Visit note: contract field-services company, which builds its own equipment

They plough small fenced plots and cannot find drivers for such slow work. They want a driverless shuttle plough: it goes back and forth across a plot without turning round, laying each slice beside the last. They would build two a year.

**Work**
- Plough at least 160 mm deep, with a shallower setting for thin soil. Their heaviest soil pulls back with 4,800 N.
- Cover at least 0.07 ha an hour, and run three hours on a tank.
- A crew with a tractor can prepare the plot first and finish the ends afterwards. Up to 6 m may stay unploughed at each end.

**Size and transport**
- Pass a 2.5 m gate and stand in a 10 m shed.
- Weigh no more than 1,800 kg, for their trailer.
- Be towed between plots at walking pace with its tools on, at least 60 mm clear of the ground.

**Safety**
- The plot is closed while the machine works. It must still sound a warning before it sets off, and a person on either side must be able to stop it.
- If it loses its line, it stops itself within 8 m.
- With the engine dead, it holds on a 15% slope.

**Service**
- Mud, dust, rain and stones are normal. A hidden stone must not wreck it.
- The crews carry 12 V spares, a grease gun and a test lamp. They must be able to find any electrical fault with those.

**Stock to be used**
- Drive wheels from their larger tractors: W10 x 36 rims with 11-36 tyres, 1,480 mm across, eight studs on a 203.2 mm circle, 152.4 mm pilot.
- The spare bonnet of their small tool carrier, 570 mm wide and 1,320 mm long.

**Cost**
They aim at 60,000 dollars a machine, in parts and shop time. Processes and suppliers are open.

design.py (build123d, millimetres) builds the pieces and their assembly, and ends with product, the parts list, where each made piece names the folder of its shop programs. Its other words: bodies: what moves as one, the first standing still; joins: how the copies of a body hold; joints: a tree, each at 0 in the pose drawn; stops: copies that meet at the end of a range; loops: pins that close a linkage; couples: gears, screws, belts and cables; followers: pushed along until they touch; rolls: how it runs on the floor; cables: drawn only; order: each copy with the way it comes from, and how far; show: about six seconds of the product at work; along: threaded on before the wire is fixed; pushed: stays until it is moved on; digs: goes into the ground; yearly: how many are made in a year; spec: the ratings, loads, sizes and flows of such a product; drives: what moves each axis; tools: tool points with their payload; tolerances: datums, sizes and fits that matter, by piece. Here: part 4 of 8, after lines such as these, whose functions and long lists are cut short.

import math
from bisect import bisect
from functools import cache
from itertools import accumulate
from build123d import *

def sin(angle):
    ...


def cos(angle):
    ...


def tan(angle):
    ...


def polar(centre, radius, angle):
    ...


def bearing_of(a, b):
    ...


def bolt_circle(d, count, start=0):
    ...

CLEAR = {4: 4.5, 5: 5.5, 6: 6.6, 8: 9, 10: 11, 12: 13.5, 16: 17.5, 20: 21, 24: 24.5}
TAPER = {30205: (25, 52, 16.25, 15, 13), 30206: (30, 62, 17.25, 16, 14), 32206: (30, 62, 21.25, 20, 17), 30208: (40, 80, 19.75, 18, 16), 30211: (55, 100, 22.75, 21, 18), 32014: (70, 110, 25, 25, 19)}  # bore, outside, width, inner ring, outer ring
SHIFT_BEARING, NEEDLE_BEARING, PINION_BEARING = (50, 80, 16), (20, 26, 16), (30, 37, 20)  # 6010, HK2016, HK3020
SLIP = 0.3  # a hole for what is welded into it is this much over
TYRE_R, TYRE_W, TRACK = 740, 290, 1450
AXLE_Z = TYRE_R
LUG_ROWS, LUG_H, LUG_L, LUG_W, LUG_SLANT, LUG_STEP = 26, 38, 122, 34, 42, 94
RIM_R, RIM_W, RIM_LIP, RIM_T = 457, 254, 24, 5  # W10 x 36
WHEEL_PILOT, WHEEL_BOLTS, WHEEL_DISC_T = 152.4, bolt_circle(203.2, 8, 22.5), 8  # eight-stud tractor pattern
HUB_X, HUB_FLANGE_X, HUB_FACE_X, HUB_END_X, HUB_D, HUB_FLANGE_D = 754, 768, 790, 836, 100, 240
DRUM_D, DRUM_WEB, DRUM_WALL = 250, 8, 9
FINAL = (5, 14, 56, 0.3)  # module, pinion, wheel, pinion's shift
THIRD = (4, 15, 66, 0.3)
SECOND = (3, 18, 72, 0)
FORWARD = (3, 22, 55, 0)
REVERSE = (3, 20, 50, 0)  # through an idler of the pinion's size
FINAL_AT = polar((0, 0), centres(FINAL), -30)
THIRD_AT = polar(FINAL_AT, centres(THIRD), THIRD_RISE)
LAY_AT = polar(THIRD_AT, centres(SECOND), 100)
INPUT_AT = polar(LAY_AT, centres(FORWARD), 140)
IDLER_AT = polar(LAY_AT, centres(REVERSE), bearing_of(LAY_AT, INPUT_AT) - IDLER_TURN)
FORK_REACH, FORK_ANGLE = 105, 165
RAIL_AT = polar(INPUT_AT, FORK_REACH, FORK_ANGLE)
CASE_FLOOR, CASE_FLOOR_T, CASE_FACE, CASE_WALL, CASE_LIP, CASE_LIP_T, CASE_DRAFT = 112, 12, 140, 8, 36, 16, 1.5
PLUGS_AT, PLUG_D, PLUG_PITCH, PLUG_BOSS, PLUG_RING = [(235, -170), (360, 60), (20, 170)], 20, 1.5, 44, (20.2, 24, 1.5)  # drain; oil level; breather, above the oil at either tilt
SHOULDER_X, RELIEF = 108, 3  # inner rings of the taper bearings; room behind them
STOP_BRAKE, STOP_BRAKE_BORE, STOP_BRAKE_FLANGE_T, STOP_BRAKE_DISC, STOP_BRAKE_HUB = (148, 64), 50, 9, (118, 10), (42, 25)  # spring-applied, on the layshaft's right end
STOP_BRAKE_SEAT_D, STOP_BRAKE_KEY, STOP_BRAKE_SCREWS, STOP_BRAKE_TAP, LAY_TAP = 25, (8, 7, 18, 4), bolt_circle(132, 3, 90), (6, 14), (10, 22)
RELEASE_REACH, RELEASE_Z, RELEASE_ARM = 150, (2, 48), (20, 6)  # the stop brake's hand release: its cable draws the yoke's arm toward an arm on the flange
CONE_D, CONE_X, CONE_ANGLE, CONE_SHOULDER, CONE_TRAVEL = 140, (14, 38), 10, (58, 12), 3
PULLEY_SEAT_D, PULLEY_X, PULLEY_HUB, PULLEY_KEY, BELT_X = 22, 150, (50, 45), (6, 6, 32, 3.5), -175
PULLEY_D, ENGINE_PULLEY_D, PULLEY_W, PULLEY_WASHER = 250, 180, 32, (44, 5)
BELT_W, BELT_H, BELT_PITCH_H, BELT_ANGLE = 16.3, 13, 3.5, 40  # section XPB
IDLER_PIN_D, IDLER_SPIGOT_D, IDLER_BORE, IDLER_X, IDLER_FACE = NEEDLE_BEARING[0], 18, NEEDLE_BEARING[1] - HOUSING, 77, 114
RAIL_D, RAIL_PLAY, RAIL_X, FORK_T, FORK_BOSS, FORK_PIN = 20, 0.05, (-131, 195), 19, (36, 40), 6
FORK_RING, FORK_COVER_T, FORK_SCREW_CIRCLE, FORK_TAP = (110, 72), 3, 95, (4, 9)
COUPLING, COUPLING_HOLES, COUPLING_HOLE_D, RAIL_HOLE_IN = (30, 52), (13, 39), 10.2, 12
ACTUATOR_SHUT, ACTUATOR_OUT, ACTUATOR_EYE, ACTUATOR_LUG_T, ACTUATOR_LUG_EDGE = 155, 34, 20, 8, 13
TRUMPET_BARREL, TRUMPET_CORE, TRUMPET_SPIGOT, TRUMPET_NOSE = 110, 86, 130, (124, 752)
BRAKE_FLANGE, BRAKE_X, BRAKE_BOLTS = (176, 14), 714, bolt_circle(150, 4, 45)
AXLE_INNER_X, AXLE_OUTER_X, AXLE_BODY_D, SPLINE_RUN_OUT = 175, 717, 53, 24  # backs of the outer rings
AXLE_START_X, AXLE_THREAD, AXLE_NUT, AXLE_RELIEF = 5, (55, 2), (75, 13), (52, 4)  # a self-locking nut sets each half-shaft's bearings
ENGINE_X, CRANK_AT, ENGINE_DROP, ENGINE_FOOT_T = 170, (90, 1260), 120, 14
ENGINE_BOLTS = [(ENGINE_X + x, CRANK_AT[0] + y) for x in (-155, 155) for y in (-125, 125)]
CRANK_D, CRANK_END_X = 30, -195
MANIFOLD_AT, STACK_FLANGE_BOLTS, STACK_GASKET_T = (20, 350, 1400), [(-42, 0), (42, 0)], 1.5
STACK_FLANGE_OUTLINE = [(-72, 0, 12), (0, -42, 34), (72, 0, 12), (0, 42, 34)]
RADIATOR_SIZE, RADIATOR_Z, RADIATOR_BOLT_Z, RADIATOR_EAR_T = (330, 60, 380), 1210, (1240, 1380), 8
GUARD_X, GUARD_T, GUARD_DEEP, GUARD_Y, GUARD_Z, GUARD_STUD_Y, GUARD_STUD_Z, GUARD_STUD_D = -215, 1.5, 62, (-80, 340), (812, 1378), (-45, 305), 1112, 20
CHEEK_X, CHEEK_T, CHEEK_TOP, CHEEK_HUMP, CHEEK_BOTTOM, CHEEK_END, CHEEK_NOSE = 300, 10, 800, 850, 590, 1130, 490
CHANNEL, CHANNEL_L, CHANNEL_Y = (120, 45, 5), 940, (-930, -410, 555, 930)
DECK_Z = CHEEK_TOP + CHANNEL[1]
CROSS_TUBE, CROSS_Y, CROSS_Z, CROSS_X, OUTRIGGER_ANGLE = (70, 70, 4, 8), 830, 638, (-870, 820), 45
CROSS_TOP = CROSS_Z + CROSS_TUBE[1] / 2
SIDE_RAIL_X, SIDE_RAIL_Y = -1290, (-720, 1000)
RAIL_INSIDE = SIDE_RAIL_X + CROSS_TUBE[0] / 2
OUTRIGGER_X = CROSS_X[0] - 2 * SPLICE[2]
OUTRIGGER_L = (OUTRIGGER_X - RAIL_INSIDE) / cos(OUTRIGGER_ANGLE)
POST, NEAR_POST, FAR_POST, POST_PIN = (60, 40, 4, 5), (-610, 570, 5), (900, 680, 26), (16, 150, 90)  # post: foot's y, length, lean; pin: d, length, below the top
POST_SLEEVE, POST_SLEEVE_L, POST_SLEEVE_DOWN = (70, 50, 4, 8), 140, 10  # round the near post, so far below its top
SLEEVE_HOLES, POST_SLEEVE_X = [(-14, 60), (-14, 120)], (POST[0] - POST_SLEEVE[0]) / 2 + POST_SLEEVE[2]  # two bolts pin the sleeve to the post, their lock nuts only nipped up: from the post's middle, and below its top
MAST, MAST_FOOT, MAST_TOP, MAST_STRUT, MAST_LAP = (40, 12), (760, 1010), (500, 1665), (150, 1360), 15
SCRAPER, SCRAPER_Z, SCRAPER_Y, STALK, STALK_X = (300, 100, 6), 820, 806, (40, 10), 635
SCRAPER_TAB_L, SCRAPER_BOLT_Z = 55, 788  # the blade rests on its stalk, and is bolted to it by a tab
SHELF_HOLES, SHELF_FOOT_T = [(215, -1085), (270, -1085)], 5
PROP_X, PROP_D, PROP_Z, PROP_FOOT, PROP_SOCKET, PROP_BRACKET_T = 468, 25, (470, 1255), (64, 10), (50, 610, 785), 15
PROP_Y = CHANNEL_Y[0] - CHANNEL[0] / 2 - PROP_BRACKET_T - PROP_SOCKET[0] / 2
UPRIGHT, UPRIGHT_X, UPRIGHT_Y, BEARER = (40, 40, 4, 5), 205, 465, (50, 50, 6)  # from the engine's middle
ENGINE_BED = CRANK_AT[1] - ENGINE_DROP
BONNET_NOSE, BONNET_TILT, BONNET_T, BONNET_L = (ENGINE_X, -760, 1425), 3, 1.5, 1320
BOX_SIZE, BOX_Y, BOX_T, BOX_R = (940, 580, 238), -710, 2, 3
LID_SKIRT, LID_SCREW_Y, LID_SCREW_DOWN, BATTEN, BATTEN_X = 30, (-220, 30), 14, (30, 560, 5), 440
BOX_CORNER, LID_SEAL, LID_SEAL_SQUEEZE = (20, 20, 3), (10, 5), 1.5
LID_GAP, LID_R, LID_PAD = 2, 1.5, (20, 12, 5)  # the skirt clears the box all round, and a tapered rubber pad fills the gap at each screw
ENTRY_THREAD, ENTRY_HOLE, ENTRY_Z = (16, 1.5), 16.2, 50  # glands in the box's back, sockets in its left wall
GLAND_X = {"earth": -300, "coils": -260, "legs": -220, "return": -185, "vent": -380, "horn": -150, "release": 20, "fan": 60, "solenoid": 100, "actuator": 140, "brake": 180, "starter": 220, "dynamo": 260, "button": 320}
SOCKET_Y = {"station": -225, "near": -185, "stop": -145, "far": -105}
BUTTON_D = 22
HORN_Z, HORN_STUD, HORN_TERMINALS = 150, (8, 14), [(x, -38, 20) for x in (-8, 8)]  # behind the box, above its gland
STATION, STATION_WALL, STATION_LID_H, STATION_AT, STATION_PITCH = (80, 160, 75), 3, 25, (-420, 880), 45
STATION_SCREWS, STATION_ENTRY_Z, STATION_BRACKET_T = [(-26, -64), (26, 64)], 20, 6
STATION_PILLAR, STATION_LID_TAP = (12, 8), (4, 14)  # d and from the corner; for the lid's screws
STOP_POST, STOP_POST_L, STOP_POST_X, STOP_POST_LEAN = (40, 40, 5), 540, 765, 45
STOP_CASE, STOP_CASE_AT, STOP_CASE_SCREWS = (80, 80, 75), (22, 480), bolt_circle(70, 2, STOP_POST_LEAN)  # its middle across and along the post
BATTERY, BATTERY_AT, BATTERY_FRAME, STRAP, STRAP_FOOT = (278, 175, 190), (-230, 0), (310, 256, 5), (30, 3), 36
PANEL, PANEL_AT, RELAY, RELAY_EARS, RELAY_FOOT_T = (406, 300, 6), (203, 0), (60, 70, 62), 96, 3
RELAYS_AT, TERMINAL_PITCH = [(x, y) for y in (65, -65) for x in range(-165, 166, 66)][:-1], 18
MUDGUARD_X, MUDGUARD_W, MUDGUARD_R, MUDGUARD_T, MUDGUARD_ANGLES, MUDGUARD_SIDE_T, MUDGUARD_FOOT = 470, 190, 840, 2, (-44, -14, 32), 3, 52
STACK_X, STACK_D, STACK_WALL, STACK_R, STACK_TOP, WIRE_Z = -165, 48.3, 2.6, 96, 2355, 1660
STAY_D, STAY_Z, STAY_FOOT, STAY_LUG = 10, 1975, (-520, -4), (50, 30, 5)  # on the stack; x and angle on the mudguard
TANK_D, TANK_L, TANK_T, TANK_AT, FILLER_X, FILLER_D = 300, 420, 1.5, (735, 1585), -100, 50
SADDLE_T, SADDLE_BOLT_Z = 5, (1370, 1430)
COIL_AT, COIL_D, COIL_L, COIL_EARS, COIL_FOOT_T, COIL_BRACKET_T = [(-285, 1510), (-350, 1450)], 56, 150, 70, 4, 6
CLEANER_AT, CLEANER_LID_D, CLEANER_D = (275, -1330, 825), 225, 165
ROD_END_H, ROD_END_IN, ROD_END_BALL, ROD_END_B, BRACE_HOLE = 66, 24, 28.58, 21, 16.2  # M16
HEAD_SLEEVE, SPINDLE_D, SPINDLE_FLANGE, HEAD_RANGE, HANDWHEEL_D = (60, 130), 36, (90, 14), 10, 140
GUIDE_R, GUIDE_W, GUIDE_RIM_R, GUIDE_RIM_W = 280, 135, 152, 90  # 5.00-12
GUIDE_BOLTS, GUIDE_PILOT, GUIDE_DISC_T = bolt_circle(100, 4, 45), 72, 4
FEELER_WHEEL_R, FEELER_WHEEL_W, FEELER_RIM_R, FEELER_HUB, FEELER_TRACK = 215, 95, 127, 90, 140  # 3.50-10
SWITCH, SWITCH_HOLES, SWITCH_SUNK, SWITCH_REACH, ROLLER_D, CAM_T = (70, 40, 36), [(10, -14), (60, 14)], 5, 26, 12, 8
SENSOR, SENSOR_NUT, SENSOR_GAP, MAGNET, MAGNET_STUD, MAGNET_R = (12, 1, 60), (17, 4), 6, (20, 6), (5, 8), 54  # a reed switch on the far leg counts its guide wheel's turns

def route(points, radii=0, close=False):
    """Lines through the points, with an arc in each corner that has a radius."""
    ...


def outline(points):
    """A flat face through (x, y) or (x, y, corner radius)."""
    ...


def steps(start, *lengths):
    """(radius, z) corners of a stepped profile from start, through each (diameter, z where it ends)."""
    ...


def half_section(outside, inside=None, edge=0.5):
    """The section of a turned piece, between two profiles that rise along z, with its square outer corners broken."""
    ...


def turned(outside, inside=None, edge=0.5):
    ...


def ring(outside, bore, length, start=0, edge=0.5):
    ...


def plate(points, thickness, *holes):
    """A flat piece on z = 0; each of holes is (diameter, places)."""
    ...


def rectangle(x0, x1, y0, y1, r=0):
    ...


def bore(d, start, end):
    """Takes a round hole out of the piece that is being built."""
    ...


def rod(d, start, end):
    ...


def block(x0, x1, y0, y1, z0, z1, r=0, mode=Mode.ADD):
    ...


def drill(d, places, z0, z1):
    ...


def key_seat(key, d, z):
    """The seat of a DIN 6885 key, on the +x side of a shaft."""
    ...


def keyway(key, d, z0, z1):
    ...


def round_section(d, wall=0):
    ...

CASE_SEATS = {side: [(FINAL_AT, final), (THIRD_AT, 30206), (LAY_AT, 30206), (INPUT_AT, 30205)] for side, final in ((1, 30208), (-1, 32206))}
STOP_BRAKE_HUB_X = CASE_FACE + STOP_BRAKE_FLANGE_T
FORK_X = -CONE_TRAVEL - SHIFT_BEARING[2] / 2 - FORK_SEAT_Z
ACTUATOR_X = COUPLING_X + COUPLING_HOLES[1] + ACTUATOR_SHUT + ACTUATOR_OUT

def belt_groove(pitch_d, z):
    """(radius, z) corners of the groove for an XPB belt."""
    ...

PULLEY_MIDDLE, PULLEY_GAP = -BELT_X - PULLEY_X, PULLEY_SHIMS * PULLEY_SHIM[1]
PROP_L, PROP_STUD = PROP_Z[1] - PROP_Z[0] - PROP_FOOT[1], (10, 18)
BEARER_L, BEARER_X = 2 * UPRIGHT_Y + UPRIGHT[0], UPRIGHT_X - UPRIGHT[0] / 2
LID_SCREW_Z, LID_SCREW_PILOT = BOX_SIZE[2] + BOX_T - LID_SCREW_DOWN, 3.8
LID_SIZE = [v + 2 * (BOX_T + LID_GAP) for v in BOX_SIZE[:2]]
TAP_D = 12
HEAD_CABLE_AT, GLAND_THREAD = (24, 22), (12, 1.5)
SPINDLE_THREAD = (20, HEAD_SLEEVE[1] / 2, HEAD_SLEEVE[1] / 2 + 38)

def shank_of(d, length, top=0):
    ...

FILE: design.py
@cache
def make_axle_nut():
    outside, high = AXLE_NUT
    with BuildPart() as nut:
        add(ring(outside, AXLE_THREAD[0], high, edge=1))
        with PolarLocations(outside / 2, 4):
            Box(6, 7, 2 * high, mode=Mode.SUBTRACT)
    return nut.part


@cache
def make_washer(bore_d, outside, t):
    return ring(outside, bore_d, t, edge=0)


@cache
def make_dowel(d, length):
    return ring(d, 0, length, edge=0.1 * d)


@cache
def make_key(key):
    return plate(rectangle(-key[2] / 2, key[2] / 2, -key[0] / 2, key[0] / 2, key[0] / 2), key[1])


def raceway(number, z):
    """Radius of a taper bearing's outer raceway, z from the outer ring's back."""
    d, outside, *_ = TAPER[number]
    return outside / 2 - 0.36 * (outside - d) / 2 + z * tan(14)


@cache
def make_outer_ring(number):
    _, outside, _, _, wide = TAPER[number]
    return turned([(outside / 2 - 1, 0), (outside / 2, 1), (outside / 2, wide)], [(raceway(number, 0), 0), (raceway(number, wide), wide)], 0)


@cache
def make_inner_ring(number):
    d, outside, total, wide, _ = TAPER[number]
    rib, low, high = d / 2 + 0.22 * (outside - d), total - wide, total - 0.19 * wide
    return turned([(raceway(number, low) - 0.04, low), (raceway(number, high) - 0.04, high), (rib, high), (rib, total)], [(d / 2, low), (d / 2, total - 1), (d / 2 + 1, total)], 0)


SHIFT_RACE, SHIFT_BALLS = 59, 4


@cache
def make_shift_inner():
    d, _, wide = SHIFT_BEARING
    return turned(steps(-wide / 2, (SHIFT_RACE, -SHIFT_BALLS), (SHIFT_RACE - 5, SHIFT_BALLS), (SHIFT_RACE, wide / 2)), steps(-wide / 2, (d, wide / 2)), 0.4)


@cache
def make_shift_outer():
    (_, outside, wide), land, half = SHIFT_BEARING, FORK_RING[1] - 2, SHIFT_BALLS - 0.15
    return turned(steps(-wide / 2, (outside, wide / 2)), steps(-wide / 2, (land, -half), (SHIFT_RACE - 4.5, half), (land, wide / 2)), 0.4)


@cache
def make_needle_bearing(size):
    d, outside, wide = size
    return turned(steps(0, (outside, wide)), steps(0, (d + 0.8, 1.5), (d + 0.03, wide - 1.5), (d + 0.8, wide)), 0.6)


@cache
def make_seal(size):
    d, outside, w = size
    r, h = d / 2, (outside - d) / 2
    case = [(0.93, 0), (1, 0.1), (1, 0.9), (0.93, 1), (0.72, 1), (0.72, 0.28)]
    lip = [(0.3, 0.28), (0.36, 0.88), (0.23, 0.95), (0, 0.72), (0.205, 0.28), (0.22, 0)]
    with BuildPart() as seal:
        revolve(Plane.XZ * outline([*((r + a * h, b * w) for a, b in case), *((r + a * w, b * w) for a, b in lip)]), Axis.Z)
    return seal.part


@cache
def make_plug():
    with BuildPart() as plug:
        add([shank_of(PLUG_D, 14), ring(25, 0, 4)])
        extrude(Pos(0, 0, 4) * outline(bolt_circle(19 / cos(30), 6)), 8)
    return plug.part


@cache
def make_stack_gasket():
    return plate(STACK_FLANGE_OUTLINE, STACK_GASKET_T, (44, [(0, 0)]), (CLEAR[8], STACK_FLANGE_BOLTS))


@cache
def make_gland(d, flats, high, bore_d):
    with BuildPart() as gland:
        revolve(half_section([*steps(-8, (d, 5.5), (1.12 * flats, high - 5.5)), (0.4 * flats, high)], edge=0), Axis.Z)
        extrude(outline(bolt_circle(flats / cos(30), 6)), 3.5)
        drill(bore_d, [(0, 0)], -8, high)
    return gland.part


SMALL_GLAND, LARGE_GLAND = (GLAND_THREAD[0], 15, 22, 6.5), (ENTRY_THREAD[0], 19, 25, 10)
SOCKET_TAIL, SOCKET_FLANGE, SOCKET_TAP, LEAD_PLUG, LEAD_PLUG_THREAD = 15, (20, 4), 10, (20, 55), (12, 1, 8)  # M12 connectors, IEC 61076-2-101, A-coded


@cache
def make_entry_nut(flats, high, d=ENTRY_THREAD[0]):
    return plate(bolt_circle(flats / cos(30), 6), high, (d, [(0, 0)]))


@cache
def make_lead_socket():
    with BuildPart() as shell:
        revolve(half_section(steps(-SOCKET_TAIL, (ENTRY_THREAD[0], 0), SOCKET_FLANGE)), Axis.Z)
        drill(LEAD_PLUG_THREAD[0], [(0, 0)], SOCKET_FLANGE[1] - SOCKET_TAP, SOCKET_FLANGE[1])
    return shell.part


@cache
def make_lead_plug():
    (d, _, long), (body, length) = LEAD_PLUG_THREAD, LEAD_PLUG
    return turned([*steps(-long, (d, 0), (body, length - 20)), (7, length - long)])


@cache
def make_stop_brake():
    """Flange, armature, springs and coil in one housing, with the hand release's yoke."""
    (d, long), face, (disc_d, disc_t), (wide, t), yoke = STOP_BRAKE, STOP_BRAKE_FLANGE_T, STOP_BRAKE_DISC, RELEASE_ARM, RELEASE_Z[1]
    with BuildPart() as brake:
        add(ring(d + 18, d + 6, wide, yoke + (t - wide) / 2, 0))
        block(-d, -wide / 2, -d, d, 0, long, mode=Mode.SUBTRACT)
        for side in (-1, 1):
            rod(10, (0, side * (d / 2 - 2), yoke + t / 2), (0, side * (d / 2 + 11), yoke + t / 2))
        revolve(half_section(steps(0, (d, long)), steps(0, (STOP_BRAKE_BORE, face - 0.15), (disc_d + 3, face + disc_t + 0.15), (STOP_BRAKE_BORE, long))), Axis.Z)
        for root, z in zip((d / 2 - 4, d / 2 + 4), RELEASE_Z):
            block(root, RELEASE_REACH + wide / 2, -wide / 2, wide / 2, z, z + t)
        rod(3, *((RELEASE_REACH, 0, z) for z in RELEASE_Z))
        drill(CLEAR[6], STOP_BRAKE_SCREWS, 0, long)
    return brake.part


@cache
def make_stop_brake_disc():
    with BuildPart() as disc:
        revolve(half_section(steps(0, STOP_BRAKE_DISC, STOP_BRAKE_HUB), steps(0, (STOP_BRAKE_SEAT_D, STOP_BRAKE_HUB[1]))), Axis.Z)
        keyway(STOP_BRAKE_KEY, STOP_BRAKE_SEAT_D, 0, STOP_BRAKE_HUB[1])
    return disc.part


@cache
def make_lid_seal():
    """Sticks in the lid, on z = 0, and is drawn before the box's rim squeezes it."""
    (length, width), (wide, t) = (v + 2 * LID_GAP - SLIP for v in BOX_SIZE[:2]), LID_SEAL
    with BuildPart() as seal:
        block(-length / 2, length / 2, -width / 2, width / 2, 0, t)
        chamfer(seal.edges().group_by(Axis.Z)[0], LID_R)
        block(wide - length / 2, length / 2 - wide, wide - width / 2, width / 2 - wide, 0, t, mode=Mode.SUBTRACT)
    return seal.part


@cache
def make_lid_pad():
    foot, top, hole = LID_PAD
    return turned([(foot / 2, 0), (top / 2, LID_GAP)], steps(0, (hole, LID_GAP)), 0)


STATION_BUTTONS = [(0, k * STATION_PITCH) for k in (1, 0, -1)]  # stop, key, run


def pillars(size):
    return [(way * (size[0] / 2 - STATION_PILLAR[1]), way * (STATION_PILLAR[1] - size[1] / 2)) for way in (-1, 1)]


def station_shell(size, z0, z1, floor):
    """Adds one half of a push-button case, closed at the floor's end."""
    x, y, wall = size[0] / 2, size[1] / 2, STATION_WALL
    block(-x, x, -y, y, z0, z1, 8)
    block(wall - x, x - wall, wall - y, y - wall, z0 + wall * (floor == z0), z1 - wall * (floor == z1), 8 - wall, Mode.SUBTRACT)
    for at in pillars(size):
        rod(STATION_PILLAR[0], (*at, z0), (*at, z1))


def station_base(size, screws):
    (d, deep), rim_z = STATION_LID_TAP, size[2] - STATION_LID_H
    with BuildPart() as base:
        station_shell(size, 0, rim_z, 0)
        drill(CLEAR[5], screws, 0, STATION_WALL)
        drill(d, pillars(size), rim_z - deep, rim_z)
        bore(ENTRY_HOLE, (0, 0, STATION_ENTRY_Z), (0, -size[1], STATION_ENTRY_Z))
    return base.part


def station_lid(size, buttons):
    with BuildPart() as lid:
        station_shell(size, size[2] - STATION_LID_H, size[2], size[2])
        drill(BUTTON_D + SLIP, buttons, 0, size[2])
        drill(CLEAR[4], pillars(size), 0, size[2])
    return lid.part


@cache
def make_station():
    return station_base(STATION, STATION_SCREWS)


@cache
def make_station_lid():
    return station_lid(STATION, STATION_BUTTONS)


@cache
def make_stop_case():
    return station_base(STOP_CASE, STOP_CASE_SCREWS)


@cache
def make_stop_case_lid():
    return station_lid(STOP_CASE, [(0, 0)])


@cache
def make_nipple():
    with BuildPart() as nipple:
        revolve(half_section([(4, -5.5), (4, 0), (3, 3), (2.45, 4.4), (2.45, 5.8), (3.25, 6.8), (3.25, 7.9), (1.6, 10.5)], edge=0), Axis.Z)
        extrude(outline(bolt_circle(9 / cos(30), 6)), 3)
    return nipple.part


@cache
def make_grommet(size):
    """The panel, 2 thick, lies under z = 0."""
    hole, inside, outside = size
    with BuildPart() as grommet:
        with Locations((0, 0, 1), (0, 0, -3)):
            Cylinder(outside / 2, 2)
        fillet(grommet.edges(), 0.8)
        rod(hole, (0, 0, -2), (0, 0, 0))
        drill(inside, [(0, 0)], -4, 2)
        fillet(grommet.edges().filter_by(GeomType.CIRCLE).filter_by(lambda e: abs(e.radius - inside / 2) < 0.01), 0.4)
    return grommet.part


def casing(radius, width, rim_r, rim_w, wall, round_r):
    """Adds a tyre's hollow casing about z."""
    mid = (radius + rim_r) / 2
    def shape(inset):
        half = [(rim_r - inset, rim_w / 2 - inset), (rim_r + 0.14 * (radius - rim_r), rim_w / 2 - inset), (mid, width / 2 - inset, 0.3 * width), (radius - inset - 0.06 * width, 0.47 * width - inset, round_r - inset / 2)]
        return Plane.XZ * outline([*half, (radius - inset + 0.01 * width, 0, 0.9 * width), *((r, -z, *rest) for r, z, *rest in half[::-1])])
    revolve(shape(0), Axis.Z)
    revolve(shape(wall), Axis.Z, mode=Mode.SUBTRACT)


def drive_tyre(hand):
    """Bars of three blocks run slantwise across the tread."""
    with BuildPart() as tyre:
        casing(TYRE_R - LUG_H, TYRE_W, RIM_R, RIM_W, 16, 45)
        with BuildPart(mode=Mode.PRIVATE) as bar:
            for k in (-1, 0, 1):
                turn = math.degrees(k * LUG_STEP * tan(LUG_SLANT) / TYRE_R) * hand
                crown = Rot(0, 0, turn) * Pos(0, 1 + 11 * abs(k) - TYRE_R, k * LUG_STEP) * Rot(-8 * k, 0, 0)
                with BuildSketch(Plane(crown * Location(Plane((0, LUG_H + 10, 0), x_dir=(0, 0, 1), z_dir=(0, -1, 0))))):
                    Rectangle(LUG_L, LUG_W + 8, rotation=-hand * LUG_SLANT)
                extrude(amount=LUG_H + 10, taper=4)
        with PolarLocations(0, LUG_ROWS):
            add(bar.part)
    return tyre.part


@cache
def make_right_tyre():
    return drive_tyre(-1)


@cache
def make_left_tyre():
    return drive_tyre(1)


def rim(r, width, lip, t, well):
    """Adds a drop-centre rim about z."""
    half = [(r - well, 0.16 * width), (r, 0.26 * width), (r, width / 2), (r + lip, width / 2), (r + lip, width / 2 + t), (r - t, width / 2 + t), (r - t, 0.26 * width + t / 2), (r - well - t, 0.16 * width + t / 2)]
    revolve(Plane.XZ * outline([*half, *((a, -z) for a, z in half[::-1])]), Axis.Z)


@cache
def make_drive_wheel():
    face, t = HUB_FACE_X + DRUM_WEB - TRACK / 2, WHEEL_DISC_T
    with BuildPart() as wheel:
        rim(RIM_R, RIM_W, RIM_LIP, RIM_T, 24)
        revolve(Plane.XZ * outline([(WHEEL_PILOT / 2, face), (150, face), (190, face + 22, 30), (300, face + 10, 200), (RIM_R - 27, 10), (RIM_R - 27, 10 + t), (300, face + 10 + t, 200), (190, face + 22 + t, 30), (148, face + t), (WHEEL_PILOT / 2, face + t)]), Axis.Z)
        drill(CLEAR[16], WHEEL_BOLTS, face, face + t)
        drill(90, bolt_circle(560, 4, 45), 0, RIM_W)
    return wheel.part


@cache
def make_brake_drum():
    with BuildPart() as drum:
        revolve(half_section(steps(BRAKE_X + 8, (DRUM_D + 2 * DRUM_WALL, HUB_FACE_X + DRUM_WEB)), steps(BRAKE_X + 8, (DRUM_D, HUB_FACE_X), (WHEEL_PILOT, HUB_FACE_X + DRUM_WEB)), 1), Axis.Z)
        drill(CLEAR[16], WHEEL_BOLTS, HUB_FACE_X, HUB_END_X)
    return drum.part


BACK_PLATE_T = 4


@cache
def make_brake_plate():
    """Back plate, two shoes, and the cam with its lever."""
    with BuildPart() as brake:
        add(ring(DRUM_D + 30, TRUMPET_NOSE[0] + 1, BACK_PLATE_T, edge=0))
        with BuildSketch(Plane.XY.offset(BACK_PLATE_T)):
            Circle(DRUM_D / 2 - 0.4)
            Circle(DRUM_D / 2 - 22, mode=Mode.SUBTRACT)
            Rectangle(DRUM_D, 30, mode=Mode.SUBTRACT)
        extrude(amount=44)
        for x in (-108, 108):
            rod(20, (x, 0, -22 if x > 0 else 0), (x, 0, 40))
        block(98, 118, -12, 90, -30, -22, 6)
        drill(CLEAR[10], BRAKE_BOLTS, 0, BACK_PLATE_T)
    return brake.part


def ribbed_tyre(radius, width, rim_r, rim_w, wall, grooves):
    with BuildPart() as tyre:
        casing(radius, width, rim_r, rim_w, wall, 0.2 * width)
        revolve(half_section(steps(-0.13 * width, (2 * radius, 0.13 * width)), steps(-0.13 * width, (2 * radius - wall, 0.13 * width)), 0), Axis.Z)
        for z in grooves:
            revolve(half_section(steps(z - 3, (2 * radius + 4, z + 3)), steps(z - 3, (2 * (radius - 5 - abs(z) / 8), z + 3)), 0), Axis.Z, mode=Mode.SUBTRACT)
    return tyre.part


@cache
def make_guide_tyre():
    return ribbed_tyre(GUIDE_R, GUIDE_W, GUIDE_RIM_R, GUIDE_RIM_W, 11, (-42, -21, 0, 21, 42))


@cache
def make_guide_wheel():
    with BuildPart() as wheel:
        rim(GUIDE_RIM_R, GUIDE_RIM_W, 15, 3, 14)
        add(ring(2 * GUIDE_RIM_R - 31, GUIDE_PILOT, GUIDE_DISC_T, edge=0))
        drill(CLEAR[12], GUIDE_BOLTS, 0, GUIDE_DISC_T)
    return wheel.part


@cache
def make_hub_cap():
    r = TAPER[30206][1] / 2
    with BuildPart() as cap:
        revolve(Plane.XZ * outline([(r, -7), (r, 0), (r + 2, 0), (r + 2, 2), (r, 2), (r - 1, 28, 9), (0, 28), (0, 26.5), (r - 2.5, 26.5, 7.5), (r - 1.5, -7)]), Axis.Z)
    return cap.part


@cache
def make_feeler_tyre():
    return ribbed_tyre(FEELER_WHEEL_R, FEELER_WHEEL_W, FEELER_RIM_R, 62, 8, (-24, -8, 8, 24))


@cache
def make_feeler_rim():
    with BuildPart() as wheel:
        rim(FEELER_RIM_R, 62, 11, 2, 8)
        add([ring(2 * FEELER_RIM_R - 18, 50, 3, -1.5, 0), turned(steps(-44, (52, 44)), steps(-44, (47, -30), (43, 30), (47, 44)), 0)])
    return wheel.part


@cache
def make_feeler_bearings():
    half = FEELER_HUB / 2
    return turned(steps(-half, (27, 1 - half), (46.94, -30.05), (25, 30.05), (46.94, half - 1), (27, half)), [(10.6, -half), (10, 0.6 - half), (10, half)], 0)


@cache
def make_engine():
    """Two cylinders in line, with dynamo-starter, carburettor and manifold; it stands on z = 0 with its crank along x."""
    crank, (out_x, out_y, out_z) = ENGINE_DROP, Vector(MANIFOLD_AT) - Vector(ENGINE_X, CRANK_AT[0], ENGINE_BED)
    with BuildPart() as engine:
        rod(216, (-170, 0, crank), (170, 0, crank))
        rod(196, (170, 0, crank), (262, 0, crank))
        rod(90, (-228, 0, crank), (-170, 0, crank))
        for x in (-155, 155):
            block(x - 22, x + 22, -145, 145, 0, ENGINE_FOOT_T, 8)
            block(x - 12, x + 12, -85, 85, ENGINE_FOOT_T, 70)
        block(-138, 138, -72, 72, crank + 70, 390, 45)
        block(-146, 146, -80, 80, 390, 436, 40)
        for x in (-66, 66):
            rod(22, (x, 0, 436), (x, 0, 456))
            rod(12, (x, 0, 456), (x, 0, 492))
            for dx, dy in bolt_circle(130, 4, 45):
                rod(17, (x + dx, dy, 436), (x + dx, dy, 446))
            rod(50, (x, 60, out_z), (x, 112, out_z))
        rod(56, (-95, 112, out_z), (95, 112, out_z))
        sweep(Plane((-40, 112, out_z), z_dir=(0, 1, 0)) * round_section(48), route([(-40, 112, out_z), (-40, out_y, out_z), (out_x + 12, out_y, out_z)], 60))
        extrude(Plane((out_x, out_y, out_z), x_dir=(0, 1, 0), z_dir=(1, 0, 0)) * outline(STACK_FLANGE_OUTLINE), 12)
        bore(40, (out_x, out_y, out_z), (out_x + 30, out_y, out_z))
        for y, _ in STACK_FLANGE_BOLTS:
            bore(8, (out_x, out_y + y, out_z), (out_x + 12, out_y + y, out_z))
        rod(40, (0, -60, 250), (0, -150, 250))  # carburettor
        rod(50, (45, -130, 205), (45, -130, 275))
        rod(24, (40, -130, 250), (0, -130, 250))
        for x, z in ((-90, 412), (90, 330)):  # water out and in
            rod(32, (x, -60, z), (x, -120, z))
        drill(CLEAR[12], [(x - ENGINE_X, y - CRANK_AT[0]) for x, y in ENGINE_BOLTS], 0, ENGINE_FOOT_T)
        bore(CRANK_D + 5.1, (-228, 0, crank), (240, 0, crank))
        for x in (-66, 66):
            bore(170.2, (x - 45.1, 0, crank), (x + 45.1, 0, crank))
    return engine.part


CLUTCH_X, CLUTCH_RIM_W = -70, 28
CRANK_KEY, CRANK_KEY_X = (8, 7, 50, 4), -110


@cache
def make_crankshaft():
    webs = [p for x in (ENGINE_X - 66, ENGINE_X + 66) for p in ((CRANK_D + 5, x - 45), (170, x + 45))]
    with BuildPart() as crank:
        revolve(half_section(steps(CRANK_END_X + 2, (CRANK_D, CLUTCH_X), *webs, (CRANK_D + 5, ENGINE_X + 238)), edge=0), Axis.Z)
        key_seat(CRANK_KEY, CRANK_D, CRANK_KEY_X)
        drill(8, [(0, 0)], CRANK_END_X, CRANK_END_X + 24)
    return crank.part


@cache
def make_clutch():
    top = ENGINE_PULLEY_D / 2 + BELT_PITCH_H
    with BuildPart() as clutch:
        revolve(half_section([*steps(CRANK_END_X, (60, BELT_X - CLUTCH_RIM_W / 2)), (top, BELT_X - CLUTCH_RIM_W / 2), *belt_groove(ENGINE_PULLEY_D, BELT_X), (top, BELT_X + CLUTCH_RIM_W / 2), *steps(BELT_X + CLUTCH_RIM_W / 2, (110, -145), (200, -85), (60, CLUTCH_X))],
                             steps(CRANK_END_X, (CRANK_D, CLUTCH_X))), Axis.Z)
        keyway(CRANK_KEY, CRANK_D, CRANK_END_X, CLUTCH_X)
    return clutch.part


BELT_ENDS = [(INPUT_AT[0], AXLE_Z + INPUT_AT[1]), CRANK_AT]


@cache
def make_belt():
    span, big, small = math.dist(*BELT_ENDS), PULLEY_D / 2, ENGINE_PULLEY_D / 2
    leave = math.degrees(math.acos((big - small) / span))
    low = BELT_W / 2 - BELT_H * tan(BELT_ANGLE / 2)
    with BuildPart() as belt:
        with BuildLine() as pitch_line:
            Line(polar((0, 0), big, leave), polar((span, 0), small, leave))
            ThreePointArc(*(polar((span, 0), small, a) for a in (leave, 0, -leave)))
            Line(polar((span, 0), small, -leave), polar((0, 0), big, -leave))
            ThreePointArc(*(polar((0, 0), big, a) for a in (-leave, 180, leave)))
        across = Plane((*polar((0, 0), big, leave), 0), x_dir=(cos(leave), sin(leave), 0), z_dir=(sin(leave), -cos(leave), 0))
        sweep(across * outline([(BELT_PITCH_H, -BELT_W / 2), (BELT_PITCH_H, BELT_W / 2), (BELT_PITCH_H - BELT_H, low), (BELT_PITCH_H - BELT_H, -low)]), pitch_line.wire())
    return belt.part


@cache
def make_actuator():
    """Rear eye at the origin with its pin along y, the rod toward +z, the motor at -x."""
    with BuildPart() as housing:
        block(-60, 22, -22, 22, 14, 44, 22)
        block(-10, 10, -10, 10, 0, 14)
        rod(ACTUATOR_EYE, (0, -10, 0), (0, 10, 0))
        rod(33, (0, 0, 44), (0, 0, 138))
        rod(34, (-38, 0, 44), (-38, 0, 102))
        bore(COUPLING_HOLE_D, (0, -10, 0), (0, 10, 0))
        bore(ACTUATOR_EYE + 0.1, (0, 0, 42), (0, 0, 138))
    return housing.part


@cache
def make_actuator_rod():
    with BuildPart() as ram:
        add(ring(ACTUATOR_EYE, 0, 121, -111, 1))
        bore(COUPLING_HOLE_D, (0, -10, 0), (0, 10, 0))
    return ram.part


FAN_AT = 190  # above the radiator's foot


@cache
def make_radiator():
    """Core between two tanks, with mounting ears, fan cowl and motor; y = 0 lies against the uprights."""
    w, deep, high = RADIATOR_SIZE
    with BuildPart() as radiator:
        block(-w / 2, w / 2, -deep - 6, -6, 0, high, 6)
        for z in (0, high - 45):
            block(-w / 2 - 3, w / 2 + 3, -deep - 11, -1, z, z + 45, 14)
        for k in range(-7, 8):
            block(20 * k - 3, 20 * k + 3, -deep - 6, -deep - 2, 50, high - 50, mode=Mode.SUBTRACT)
        for side in (-1, 1):
            block(*sorted((side * (w / 2 - 8), side * (UPRIGHT_X + 18))), -RADIATOR_EAR_T, 0, RADIATOR_BOLT_Z[0] - RADIATOR_Z - 20, RADIATOR_BOLT_Z[1] - RADIATOR_Z + 20)
            for z in RADIATOR_BOLT_Z:
                bore(CLEAR[8], (side * UPRIGHT_X, -RADIATOR_EAR_T, z - RADIATOR_Z), (side * UPRIGHT_X, 0, z - RADIATOR_Z))
        add(Plane((0, -6, FAN_AT), z_dir=(0, 1, 0)) * ring(276, 270, 62, edge=0))
        block(-137, 137, 50, 56, FAN_AT - 12, FAN_AT + 12)
        rod(90, (0, 50, FAN_AT), (0, 115, FAN_AT))
        bore(10.1, (0, 50, FAN_AT), (0, 100, FAN_AT))
        bore(20.1, (0, 70, FAN_AT), (0, 90.2, FAN_AT))
        rod(52, (0, -36, high), (0, -36, high + 22))
        for x, z in ((-90, high - 22), (135, 22)):
            rod(32, (x, -6, z), (x, 40, z))
    return radiator.part


@cache
def make_fan():
    with BuildPart() as fan:
        revolve(half_section(steps(8, (80, 44), (10, 70.1), (20, 90.1), (10, 99)), edge=0), Axis.Z)
        with Locations(*[Rot(0, 0, 60 * k) * Pos(82, 0, 26) * Rot(25, 0, 0) for k in range(6)]):
            Box(96, 58, 2)
    return fan.part


@cache
def make_filler_neck():
    return turned(steps(-8, (FILLER_D, 14)), steps(-8, (FILLER_D - 4, 14)), 0)


@cache
def make_filler_cap():
    """With the rod of its float gauge."""
    return turned(steps(4, (FILLER_D + 12, 18), (6, 150)), [*steps(4, (FILLER_D, 14)), (0, 14), (0, 150)], 1)


@cache
def make_fuel_tap():
    with BuildPart() as tap:
        revolve(half_section(steps(-6, (TAP_D, 0), (22, 34), (8, 50)), edge=0), Axis.Z)
        rod(7, (0, 0, 20), (38, 0, 20))
    return tap.part


@cache
def make_coil():
    """Stands along y on a foot that lies on z = 0."""
    with BuildPart() as coil:
        block(-11, 11, -COIL_EARS / 2 - 9, COIL_EARS / 2 + 9, 0, COIL_FOOT_T, 4)
        block(-11, 11, -14, 14, COIL_FOOT_T, 30)
        rod(COIL_D, (0, -COIL_L / 2, 50), (0, COIL_L / 2 - 30, 50))
        rod(22, (0, COIL_L / 2 - 30, 50), (0, COIL_L / 2, 50))
        drill(CLEAR[6], [(0, side * COIL_EARS / 2) for side in (-1, 1)], 0, COIL_FOOT_T)
    return coil.part


@cache
def make_cleaner_bowl():
    """Oil-bath air cleaner; z = 0 is the top of its lid."""
    foot = CHEEK_TOP - CLEANER_AT[2]
    holes = [(x - CLEANER_AT[0], y - CLEANER_AT[1]) for x, y in SHELF_HOLES]
    with BuildPart() as bowl:
        revolve(half_section([(CLEANER_D / 2 - 25, -138), (CLEANER_D / 2, -115), (CLEANER_D / 2, -70), (CLEANER_D / 2 + 4, -66), (CLEANER_D / 2, -62), (CLEANER_D / 2, -12), (14, -12), (14, 30)], edge=0), Axis.Z)
        block(holes[0][0] - 18, holes[1][0] + 18, 50, holes[0][1] + 18, foot, foot + SHELF_FOOT_T, 5)
        drill(CLEAR[10], holes, foot, foot + SHELF_FOOT_T)
        rod(40, (-30, 50, -95), (-30, 120, -95))
    return bowl.part


@cache
def make_cleaner_lid():
    r = CLEANER_LID_D / 2
    with BuildPart() as lid:
        revolve(Plane.XZ * outline([(14, 0), (r, -4, 5), (r, -17), (r - 2, -17), (r - 2, -6, 3), (40, -3), (40, -12), (14, -12)]), Axis.Z)
    return lid.part


HANDBRAKE_PIVOT, HANDBRAKE_RANGE, RELEASE_SWITCH = (0, 60), 30, (-57, 47)


@cache
def make_handbrake_base():
    half = (SHELF_HOLES[1][0] - SHELF_HOLES[0][0]) / 2
    with BuildPart() as base:
        block(-half - 16, half + 16, -35, 35, 0, SHELF_FOOT_T, 6)
        for x in (-10.1, 5.1):
            extrude(Plane.YZ.offset(x) * outline([(-35, 5), (35, 5), (35, 85, 25), (-35, 85, 25)]), 5, dir=(1, 0, 0))
        rod(12, (-10, *HANDBRAKE_PIVOT), (10, *HANDBRAKE_PIVOT))
        for angle, side in ((0, 180), (HANDBRAKE_RANGE, 0)):  # the ends of the ratchet's sector
            at = polar(polar(HANDBRAKE_PIVOT, 35, 270 + angle), 14, angle + side)
            rod(8, (-10, *at), (10, *at))
        drill(CLEAR[10], [(-half, 0), (half, 0)], 0, SHELF_FOOT_T)
    return base.part


@cache
def make_release_base():
    """The same lever's base, with a switch that opens as soon as the lever is pulled."""
    y, z = RELEASE_SWITCH
    with BuildPart() as base:
        add(make_handbrake_base())
        block(-10, 10, y, -34, z - 12, z + 12)
    return base.part


@cache
def make_handbrake_lever():
    y, z = HANDBRAKE_PIVOT
    with BuildPart() as lever:
        block(-5, 5, y - 10, y + 10, z - 42, z + 190)
        rod(24, (0, y, z + 190), (0, y, z + 290))
        bore(12.1, (-5, y, z), (5, y, z))
    return lever.part


@cache
def make_battery():
    length, width, height = BATTERY
    with BuildPart() as battery:
        block(-length / 2, length / 2, -width / 2, width / 2, 0, height, 8)
        for x in (-110, 110):
            rod(18, (x, 55, height), (x, 55, height + 18))
        for x in (-110, -70, -32, 32, 70, 110):
            rod(22, (x, -30, height), (x, -30, height + 8))
    return battery.part


TERMINALS = {  # the units on the relay panel, in its order
    "Fuse box": ("battery", "charge", "main", "control", "switched", "coils", "fan", "shift", "run"),
    "Starter relay": ("30", "86", "87", "85"),
    "Voltage regulator": ("B+", "D+", "DF", "31"),
    "Latching relay": ("near", "far", "11", "14", "31"),
    "Reversing relay": ("M1", "M2", "+", "86", "85", "-"),
    "Dynamo relay": ("30", "86", "87", "85"),
    "Ignition relay": ("30", "86", "87", "85"),
    "Delay relay": ("A1", "B1", "15", "16", "18", "25", "26", "A2"),
    "Run relay": ("A1", "B1", "15", "18", "25", "26", "35", "38", "A2"),
    "Drop relay": ("A1", "B1", "15", "18", "A2"),
    "Stall relay": ("A1", "B1", "15", "16", "A2"),
}


def terminal_at(k):
    return TERMINAL_PITCH * (k % 3 - 1), TERMINAL_PITCH * (1 - k // 3)


@cache
def make_relay(name):
    """The case that relays, regulator and fuse box share: a can on a foot, with the unit's screw terminals on top."""
    w, length, high = RELAY
    with BuildPart() as relay:
        block(-12, 12, -RELAY_EARS / 2 - 8, RELAY_EARS / 2 + 8, 0, RELAY_FOOT_T, 5)
        block(-w / 2, w / 2, -length / 2, length / 2, 0, high, 8)
        for k in range(len(TERMINALS[name])):
            rod(7, (*terminal_at(k), high), (*terminal_at(k), high + 7))
        drill(CLEAR[5], [(0, side * RELAY_EARS / 2) for side in (-1, 1)], 0, RELAY_FOOT_T)
    return relay.part


@cache
def make_stop_button():
    return turned([*steps(-13, (BUTTON_D, 0), (29.5, 11), (18, 20), (40, 31)), (12, 39)], edge=1)


@cache
def make_key_switch():
    with BuildPart() as switch:
        revolve(half_section(steps(-13, (BUTTON_D, 0), (30, 9), (19, 14)), edge=1), Axis.Z)
        block(-11, 11, -1.2, 1.2, 14, 42)
    return switch.part


@cache
def make_run_switch():
    with BuildPart() as switch:
        revolve(half_section(steps(-13, (BUTTON_D, 0), (30, 9), (23, 12)), edge=1), Axis.Z)
        block(-3.5, 3.5, -11, 14, 12, 25, 3)
    return switch.part


@cache
def make_contact_block():
    with BuildPart() as contacts:
        block(-15, 15, -19, 19, -45, 0, 2)
        drill(BUTTON_D, [(0, 0)], -12, 0)
    return contacts.part


@cache
def make_limit_switch():
    """Lies on z = 0 with its plunger toward -x."""
    length, width, deep = SWITCH
    with BuildPart() as switch:
        block(0, length, -width / 2, width / 2, 0, deep, 3)
        rod(20, (-8, 0, deep / 2), (0, 0, deep / 2))
        rod(20, (length, 0, deep / 2), (length + 14, 0, deep / 2))
        bore(10.1, (-8, 0, deep / 2), (22, 0, deep / 2))
        bore(14.1, (2, 0, deep / 2), (12, 0, deep / 2))
        drill(CLEAR[5], SWITCH_HOLES, 0, deep)
        for z in (0, deep - SWITCH_SUNK):
            drill(9.5, SWITCH_HOLES, z, z + SWITCH_SUNK)
    return switch.part


@cache
def make_plunger():
    z, roller = SWITCH[2] / 2, ROLLER_D / 2 - SWITCH_REACH
    with BuildPart() as plunger:
        rod(10, (roller + 3, 0, z), (14, 0, z))
        rod(14, (2, 0, z), (6, 0, z))
        rod(ROLLER_D, (roller, 0, z - 3), (roller, 0, z + 3))
    return plunger.part


@cache
def make_wheel_sensor():
    return ring(SENSOR[0], 0, SENSOR[2])


@cache
def make_magnet():
    return turned(steps(-MAGNET_STUD[1], (MAGNET_STUD[0], 0), MAGNET))


@cache
def make_horn():
    with BuildPart() as horn:
        revolve(half_section(steps(-HORN_STUD[1], (HORN_STUD[0], 0), (30, 10), (56, 30), (90, 42), (70, 48)), edge=1), Axis.Z)
        for x, y, z in HORN_TERMINALS:
            rod(6, (x, 0, z), (x, y, z))
    return horn.part


@cache
def make_rod_end():
    with BuildPart() as eye:
        rod(42, (0, -7.5, 0), (0, 7.5, 0))
        revolve(half_section([(6.6, -ROD_END_H), (8, 2 - ROD_END_H), (8, -26), (9, -23), (9, -18)], edge=0), Axis.Z)
        Sphere(ROD_END_BALL / 2 + 0.03, mode=Mode.SUBTRACT)
    return eye.part


@cache
def make_rod_end_ball():
    with BuildPart() as ball:
        Sphere(ROD_END_BALL / 2)
        Box(ROD_END_BALL, ROD_END_B, ROD_END_BALL, mode=Mode.INTERSECT)
        bore(16, (0, -ROD_END_B, 0), (0, ROD_END_B, 0))
    return ball.part

@cache
def make_handwheel():
    with BuildPart() as wheel:
        add(ring(42, 0, 28, edge=2))
        revolve(Plane.XZ * outline(rectangle(HANDWHEEL_D / 2 - 16, HANDWHEEL_D / 2, 14, 32, 7)), Axis.Z)
        for x, y in bolt_circle(HANDWHEEL_D - 16, 4, 45):
            rod(10, (x / 4, y / 4, 20), (x, y, 23))
        drill(SPINDLE_THREAD[0], [(0, 0)], 0, 28)
    return wheel.part


@cache
def make_ball_knob():
    with BuildPart() as knob:
        with Locations((0, 0, 17)):
            Sphere(20)
        split(bisect_by=Plane.XY, keep=Keep.TOP)
        drill(PROP_STUD[0], [(0, 0)], 0, 20)
    return knob.part


# ================================================================ where the pieces lie
RIGHT, LEFT, BACK, FRONT, UP, DOWN = (1, 0, 0), (-1, 0, 0), (0, 1, 0), (0, -1, 0), (0, 0, 1), (0, 0, -1)
FLIP = Rot(180, 0, 0)


def across(x, y=0, z=0, side=1, spin=0):
    """A piece's own z along the axle, toward side; its own x is turned by spin from +y toward +z."""
    return Location(Plane((x, y, z), x_dir=(0, cos(spin), sin(spin)), z_dir=(side, 0, 0)))


def upright(y):
    """For a plate that is drawn in x and z, and whose back lies at y."""
    return Location(Plane.XZ.offset(-y))


def facing(point, way):
    return Location(Plane(point, z_dir=way))


def far(place, t=None):
    """The mirror image of a place, at the far end: for a round or handed piece, or a flat one that is t thick."""
    own, image = Plane(place), lambda v: Vector(v.X, -v.Y, v.Z)
    if t is None:
        return Location(Plane(image(own.origin), x_dir=image(own.x_dir), z_dir=image(own.z_dir)))
    return Location(Plane(image(own.origin + own.z_dir * t), x_dir=image(own.x_dir), z_dir=-image(own.z_dir)))


def both(*places, t=None):
    return [*places, *(far(place, t) for place in places)]


def pattern(frames, spots, z=0, turn=Location()):
    """Each of the (x, y) spots at height z, in each frame."""
    return [frame * Pos(x, y, z) * turn for frame in frames for x, y in spots]


def centred(frames, *heights, turn=Location()):
    return [frame * Pos(0, 0, z) * turn for frame in frames for z in heights]


def on_shaft(at, x=0, side=1, spin=0):
    return across(x, at[0], AXLE_Z + at[1], side, spin)


def meshed(at, spin, teeth, other_at, other_teeth):
    """How far a gear must be turned to mesh with the first one."""
    line = bearing_of(at, other_at)
    return line + 180 + 180 / other_teeth - teeth / other_teeth * (spin - line)


def keyed(shaft, key, d, z):
    return shaft * Location(Plane((d / 2 - key[3], 0, z), x_dir=UP, z_dir=RIGHT))


def strip(x, start, end, before=0):
    return across(x, *start, 1, bearing_of(start, end)) * Pos(-before, 0, 0) * Rot(0, 90, 0) * Rot(0, 0, 90)


# The right side comes first, then the left.
GEARBOX = on_shaft((0, 0))
TRUMPETS = [GEARBOX, on_shaft((0, 0), 0, -1, 180)]
AXLES = [GEARBOX, on_shaft((0, 0), 0, -1)]
AXLE_BEARINGS = [side * seat for side in TRUMPETS for seat in (Pos(0, 0, AXLE_INNER_X) * FLIP, Pos(0, 0, AXLE_OUTER_X))]
BULL_BEARINGS = centred(TRUMPETS, SHOULDER_X + TAPER[32014][2], turn=FLIP)
FINAL_SPIN = meshed((0, 0), 0, FINAL[2], FINAL_AT, FINAL[1])
THIRD_SPIN = meshed(FINAL_AT, FINAL_SPIN, THIRD[2], THIRD_AT, THIRD[1])
LAY_SPIN = meshed(THIRD_AT, THIRD_SPIN, SECOND[2], LAY_AT, SECOND[1])
IDLER_SPIN = meshed(LAY_AT, LAY_SPIN, REVERSE[2], IDLER_AT, REVERSE[1])
FINAL_SHAFT, THIRD_SHAFT, INPUT_SHAFT = on_shaft(FINAL_AT, spin=FINAL_SPIN), on_shaft(THIRD_AT, spin=THIRD_SPIN), on_shaft(INPUT_AT)
LAYSHAFT = [on_shaft(LAY_AT, 0, side, LAY_SPIN) for side in (1, -1)]
PINIONS = [on_shaft(INPUT_AT, 0, 1, meshed(IDLER_AT, IDLER_SPIN, REVERSE[1], INPUT_AT, REVERSE[1])), on_shaft(INPUT_AT, 0, -1, meshed(LAY_AT, LAY_SPIN, FORWARD[2], INPUT_AT, FORWARD[1]))]
IDLER = on_shaft(IDLER_AT, IDLER_X, 1, IDLER_SPIN)
FINAL_BEARINGS, THIRD_BEARINGS, LAY_BEARINGS, INPUT_BEARINGS = zip(*([on_shaft(at, side * (SHOULDER_X + TAPER[number][2]), -side) for at, number in seats] for side, seats in CASE_SEATS.items()))
STOP_BRAKE_PLACE, STOP_BRAKE_DISC_PLACE = on_shaft(LAY_AT, CASE_FACE), LAYSHAFT[0] * Pos(0, 0, STOP_BRAKE_HUB_X)
PULLEY = on_shaft(INPUT_AT, -PULLEY_X, -1)
FORK = on_shaft(RAIL_AT, FORK_X, 1, FORK_ANGLE - 180)
FORK_COVER = FORK * Pos(FORK_REACH, 0, FORK_T)
CONES = [on_shaft(INPUT_AT, -CONE_TRAVEL, side) for side in (-1, 1)]  # forward, reverse
CLEVIS = (ACTUATOR_EYE + SLIP) / 2
ACTUATOR = on_shaft(RAIL_AT, ACTUATOR_X, -1, 90)
RAIL_Y, RAIL_Z = RAIL_AT[0], AXLE_Z + RAIL_AT[1]
ENGINE, CRANK = Pos(ENGINE_X, CRANK_AT[0], ENGINE_BED), across(0, *CRANK_AT)
PULLEY_CHEEK = PULLEY * Pos(0, 0, PULLEY_MIDDLE + PULLEY_W / 2)
PLUGS = pattern([GEARBOX], PLUGS_AT, -CASE_FACE, FLIP)
BELT_WASHERS = [PULLEY * Pos(0, 0, PULLEY_HUB[1]), across(CRANK_END_X, *CRANK_AT, -1)]

CHANNELS = [across(CHANNEL_L / 2, y, DECK_Z, -1) for y in CHANNEL_Y]
SPLICES = both(across(CROSS_X[0], -CROSS_Y, CROSS_Z, -1))
OUTRIGGER = Pos(OUTRIGGER_X, -CROSS_Y, CROSS_Z) * Rot(0, 0, -OUTRIGGER_ANGLE) * across(-OUTRIGGER_L, spin=180)
POSTS = [Pos(SIDE_RAIL_X, NEAR_POST[0], CROSS_TOP) * Rot(0, NEAR_POST[2], 0), Pos(SIDE_RAIL_X, FAR_POST[0], CROSS_TOP) * Rot(0, 0, 90) * Rot(0, FAR_POST[2], 0)]
POST_PINS = [post * Pos(0, 0, size[1] - POST_PIN[2]) * turn * Pos(0, 0, -POST_PIN[1] / 2) for post, size, turn in zip(POSTS, (NEAR_POST, FAR_POST), (Rot(0, 90, 0), Rot(90, 0, 0)))]
MAST_X = RAIL_INSIDE - MAST[1] / 2
SCRAPER_BOLTS = both(facing((STALK_X, -CROSS_Y - 1.5 * STALK[1], SCRAPER_BOLT_Z), FRONT))
SLEEVE_BOLTS = [POSTS[0] * facing((x, -POST_SLEEVE[1] / 2, NEAR_POST[1] - down), FRONT) for x, down in SLEEVE_HOLES]
STANDS = both(Pos(PROP_X, PROP_Y, 0))
UPRIGHTS = [Pos(ENGINE_X + x, CRANK_AT[0] + y, DECK_Z) * Rot(0, 0, 90) for y in (-UPRIGHT_Y, UPRIGHT_Y) for x in (-UPRIGHT_X, UPRIGHT_X)]
BEARERS = [Location(Plane((ENGINE_X + side * BEARER_X, CRANK_AT[0] + side * BEARER_L / 2, ENGINE_BED), x_dir=(-side, 0, 0), z_dir=(0, -side, 0))) for side in (1, -1)]
BONNET = Pos(BONNET_NOSE) * Rot(BONNET_TILT, 0, 0)
RADIATOR = Pos(ENGINE_X, CRANK_AT[0] - UPRIGHT_Y - UPRIGHT[0] / 2, RADIATOR_Z)
RADIATOR_BOLTS = [(ENGINE_X + x, z) for x in (-UPRIGHT_X, UPRIGHT_X) for z in RADIATOR_BOLT_Z]
FAN = RADIATOR * facing((0, 0, FAN_AT), BACK)
STACK_FLANGE, STACK = across(*MANIFOLD_AT, -1) * Pos(0, 0, STACK_GASKET_T), Pos(STACK_X, MANIFOLD_AT[1], 0)
STAY_SEAT = Pos(0, 0, AXLE_Z) * Rot(-STAY_FOOT[1], 0, 0) * Pos(0, 0, MUDGUARD_R + MUDGUARD_T)
TANK = across(ENGINE_X, *TANK_AT)
FILLER = TANK * facing((0, TANK_D / 2, FILLER_X), BACK)
SADDLE_BOLTS = [across(ENGINE_X + side * (UPRIGHT_X + UPRIGHT[0] / 2), CRANK_AT[0] + UPRIGHT_Y, z, side) for side in (1, -1) for z in SADDLE_BOLT_Z]
COIL_BRACKET = upright(CRANK_AT[0] + UPRIGHT_Y - UPRIGHT[0] / 2)
COILS = pattern([COIL_BRACKET], COIL_AT, COIL_BRACKET_T)
GUARD_STUDS = [across(GUARD_X + GUARD_T, y, GUARD_STUD_Z) for y in GUARD_STUD_Y]
BOX = Pos(0, BOX_Y, DECK_Z)
PANEL_PLACE = BOX * Pos(*PANEL_AT, BOX_T)
LID_SCREWS = [BOX * across(side * LID_SIZE[0] / 2, y, LID_SCREW_Z, side) for side in (1, -1) for y in LID_SCREW_Y]
RELAYS = dict(zip(TERMINALS, pattern([PANEL_PLACE], RELAYS_AT, PANEL[2])))
STATION_PLACE = across(RAIL_INSIDE - CROSS_TUBE[3] - STATION_BRACKET_T, *STATION_AT, -1, 180)
STOP_POST_PLACE = Location(Plane((STOP_POST_X, CROSS_Y + CROSS_TUBE[0] / 2, CROSS_Z + STOP_POST[0] / 2 / cos(STOP_POST_LEAN)), x_dir=DOWN, z_dir=BACK)) * Rot(0, -STOP_POST_LEAN, 0)
STOP_CASE_PLACE = across(*(STOP_POST_PLACE * Pos(STOP_CASE_AT[0], 0, STOP_CASE_AT[1])).position)
BUTTON_CASES = [(STOP_CASE_PLACE, STOP_CASE), (STATION_PLACE, STATION)]
STOP_CASE_ENTRY, STATION_ENTRY = (place * facing((0, -size[1] / 2, STATION_ENTRY_Z), FRONT) for place, size in BUTTON_CASES)
BUTTONS = [*centred([STOP_CASE_PLACE], STOP_CASE[2]), *pattern([STATION_PLACE], STATION_BUTTONS, STATION[2])]  # stop on its post; stop, key and run on the station
CONTACTS = centred(BUTTONS, -STATION_WALL)
GLANDS = {name: BOX * Location(Plane((x, BOX_SIZE[1] / 2, ENTRY_Z), x_dir=RIGHT, z_dir=BACK)) for name, x in GLAND_X.items()}
HORN = GLANDS["horn"] * Pos(0, ENTRY_Z - HORN_Z, 0) * Rot(0, 0, 180)
SOCKETS = {name: BOX * across(-BOX_SIZE[0] / 2, y, ENTRY_Z, -1) for name, y in SOCKET_Y.items()}
STATION_SOCKET, *SWITCH_SOCKETS = SOCKETS.values()
BOX_CORNERS = [BOX * Pos(x * (BOX_SIZE[0] / 2 - BOX_T), y * (BOX_SIZE[1] / 2 - BOX_T), BOX_T + BOX_R) * Rot(0, 0, 90 * k) for k, (x, y) in enumerate(((-1, -1), (1, -1), (1, 1), (-1, 1)))]
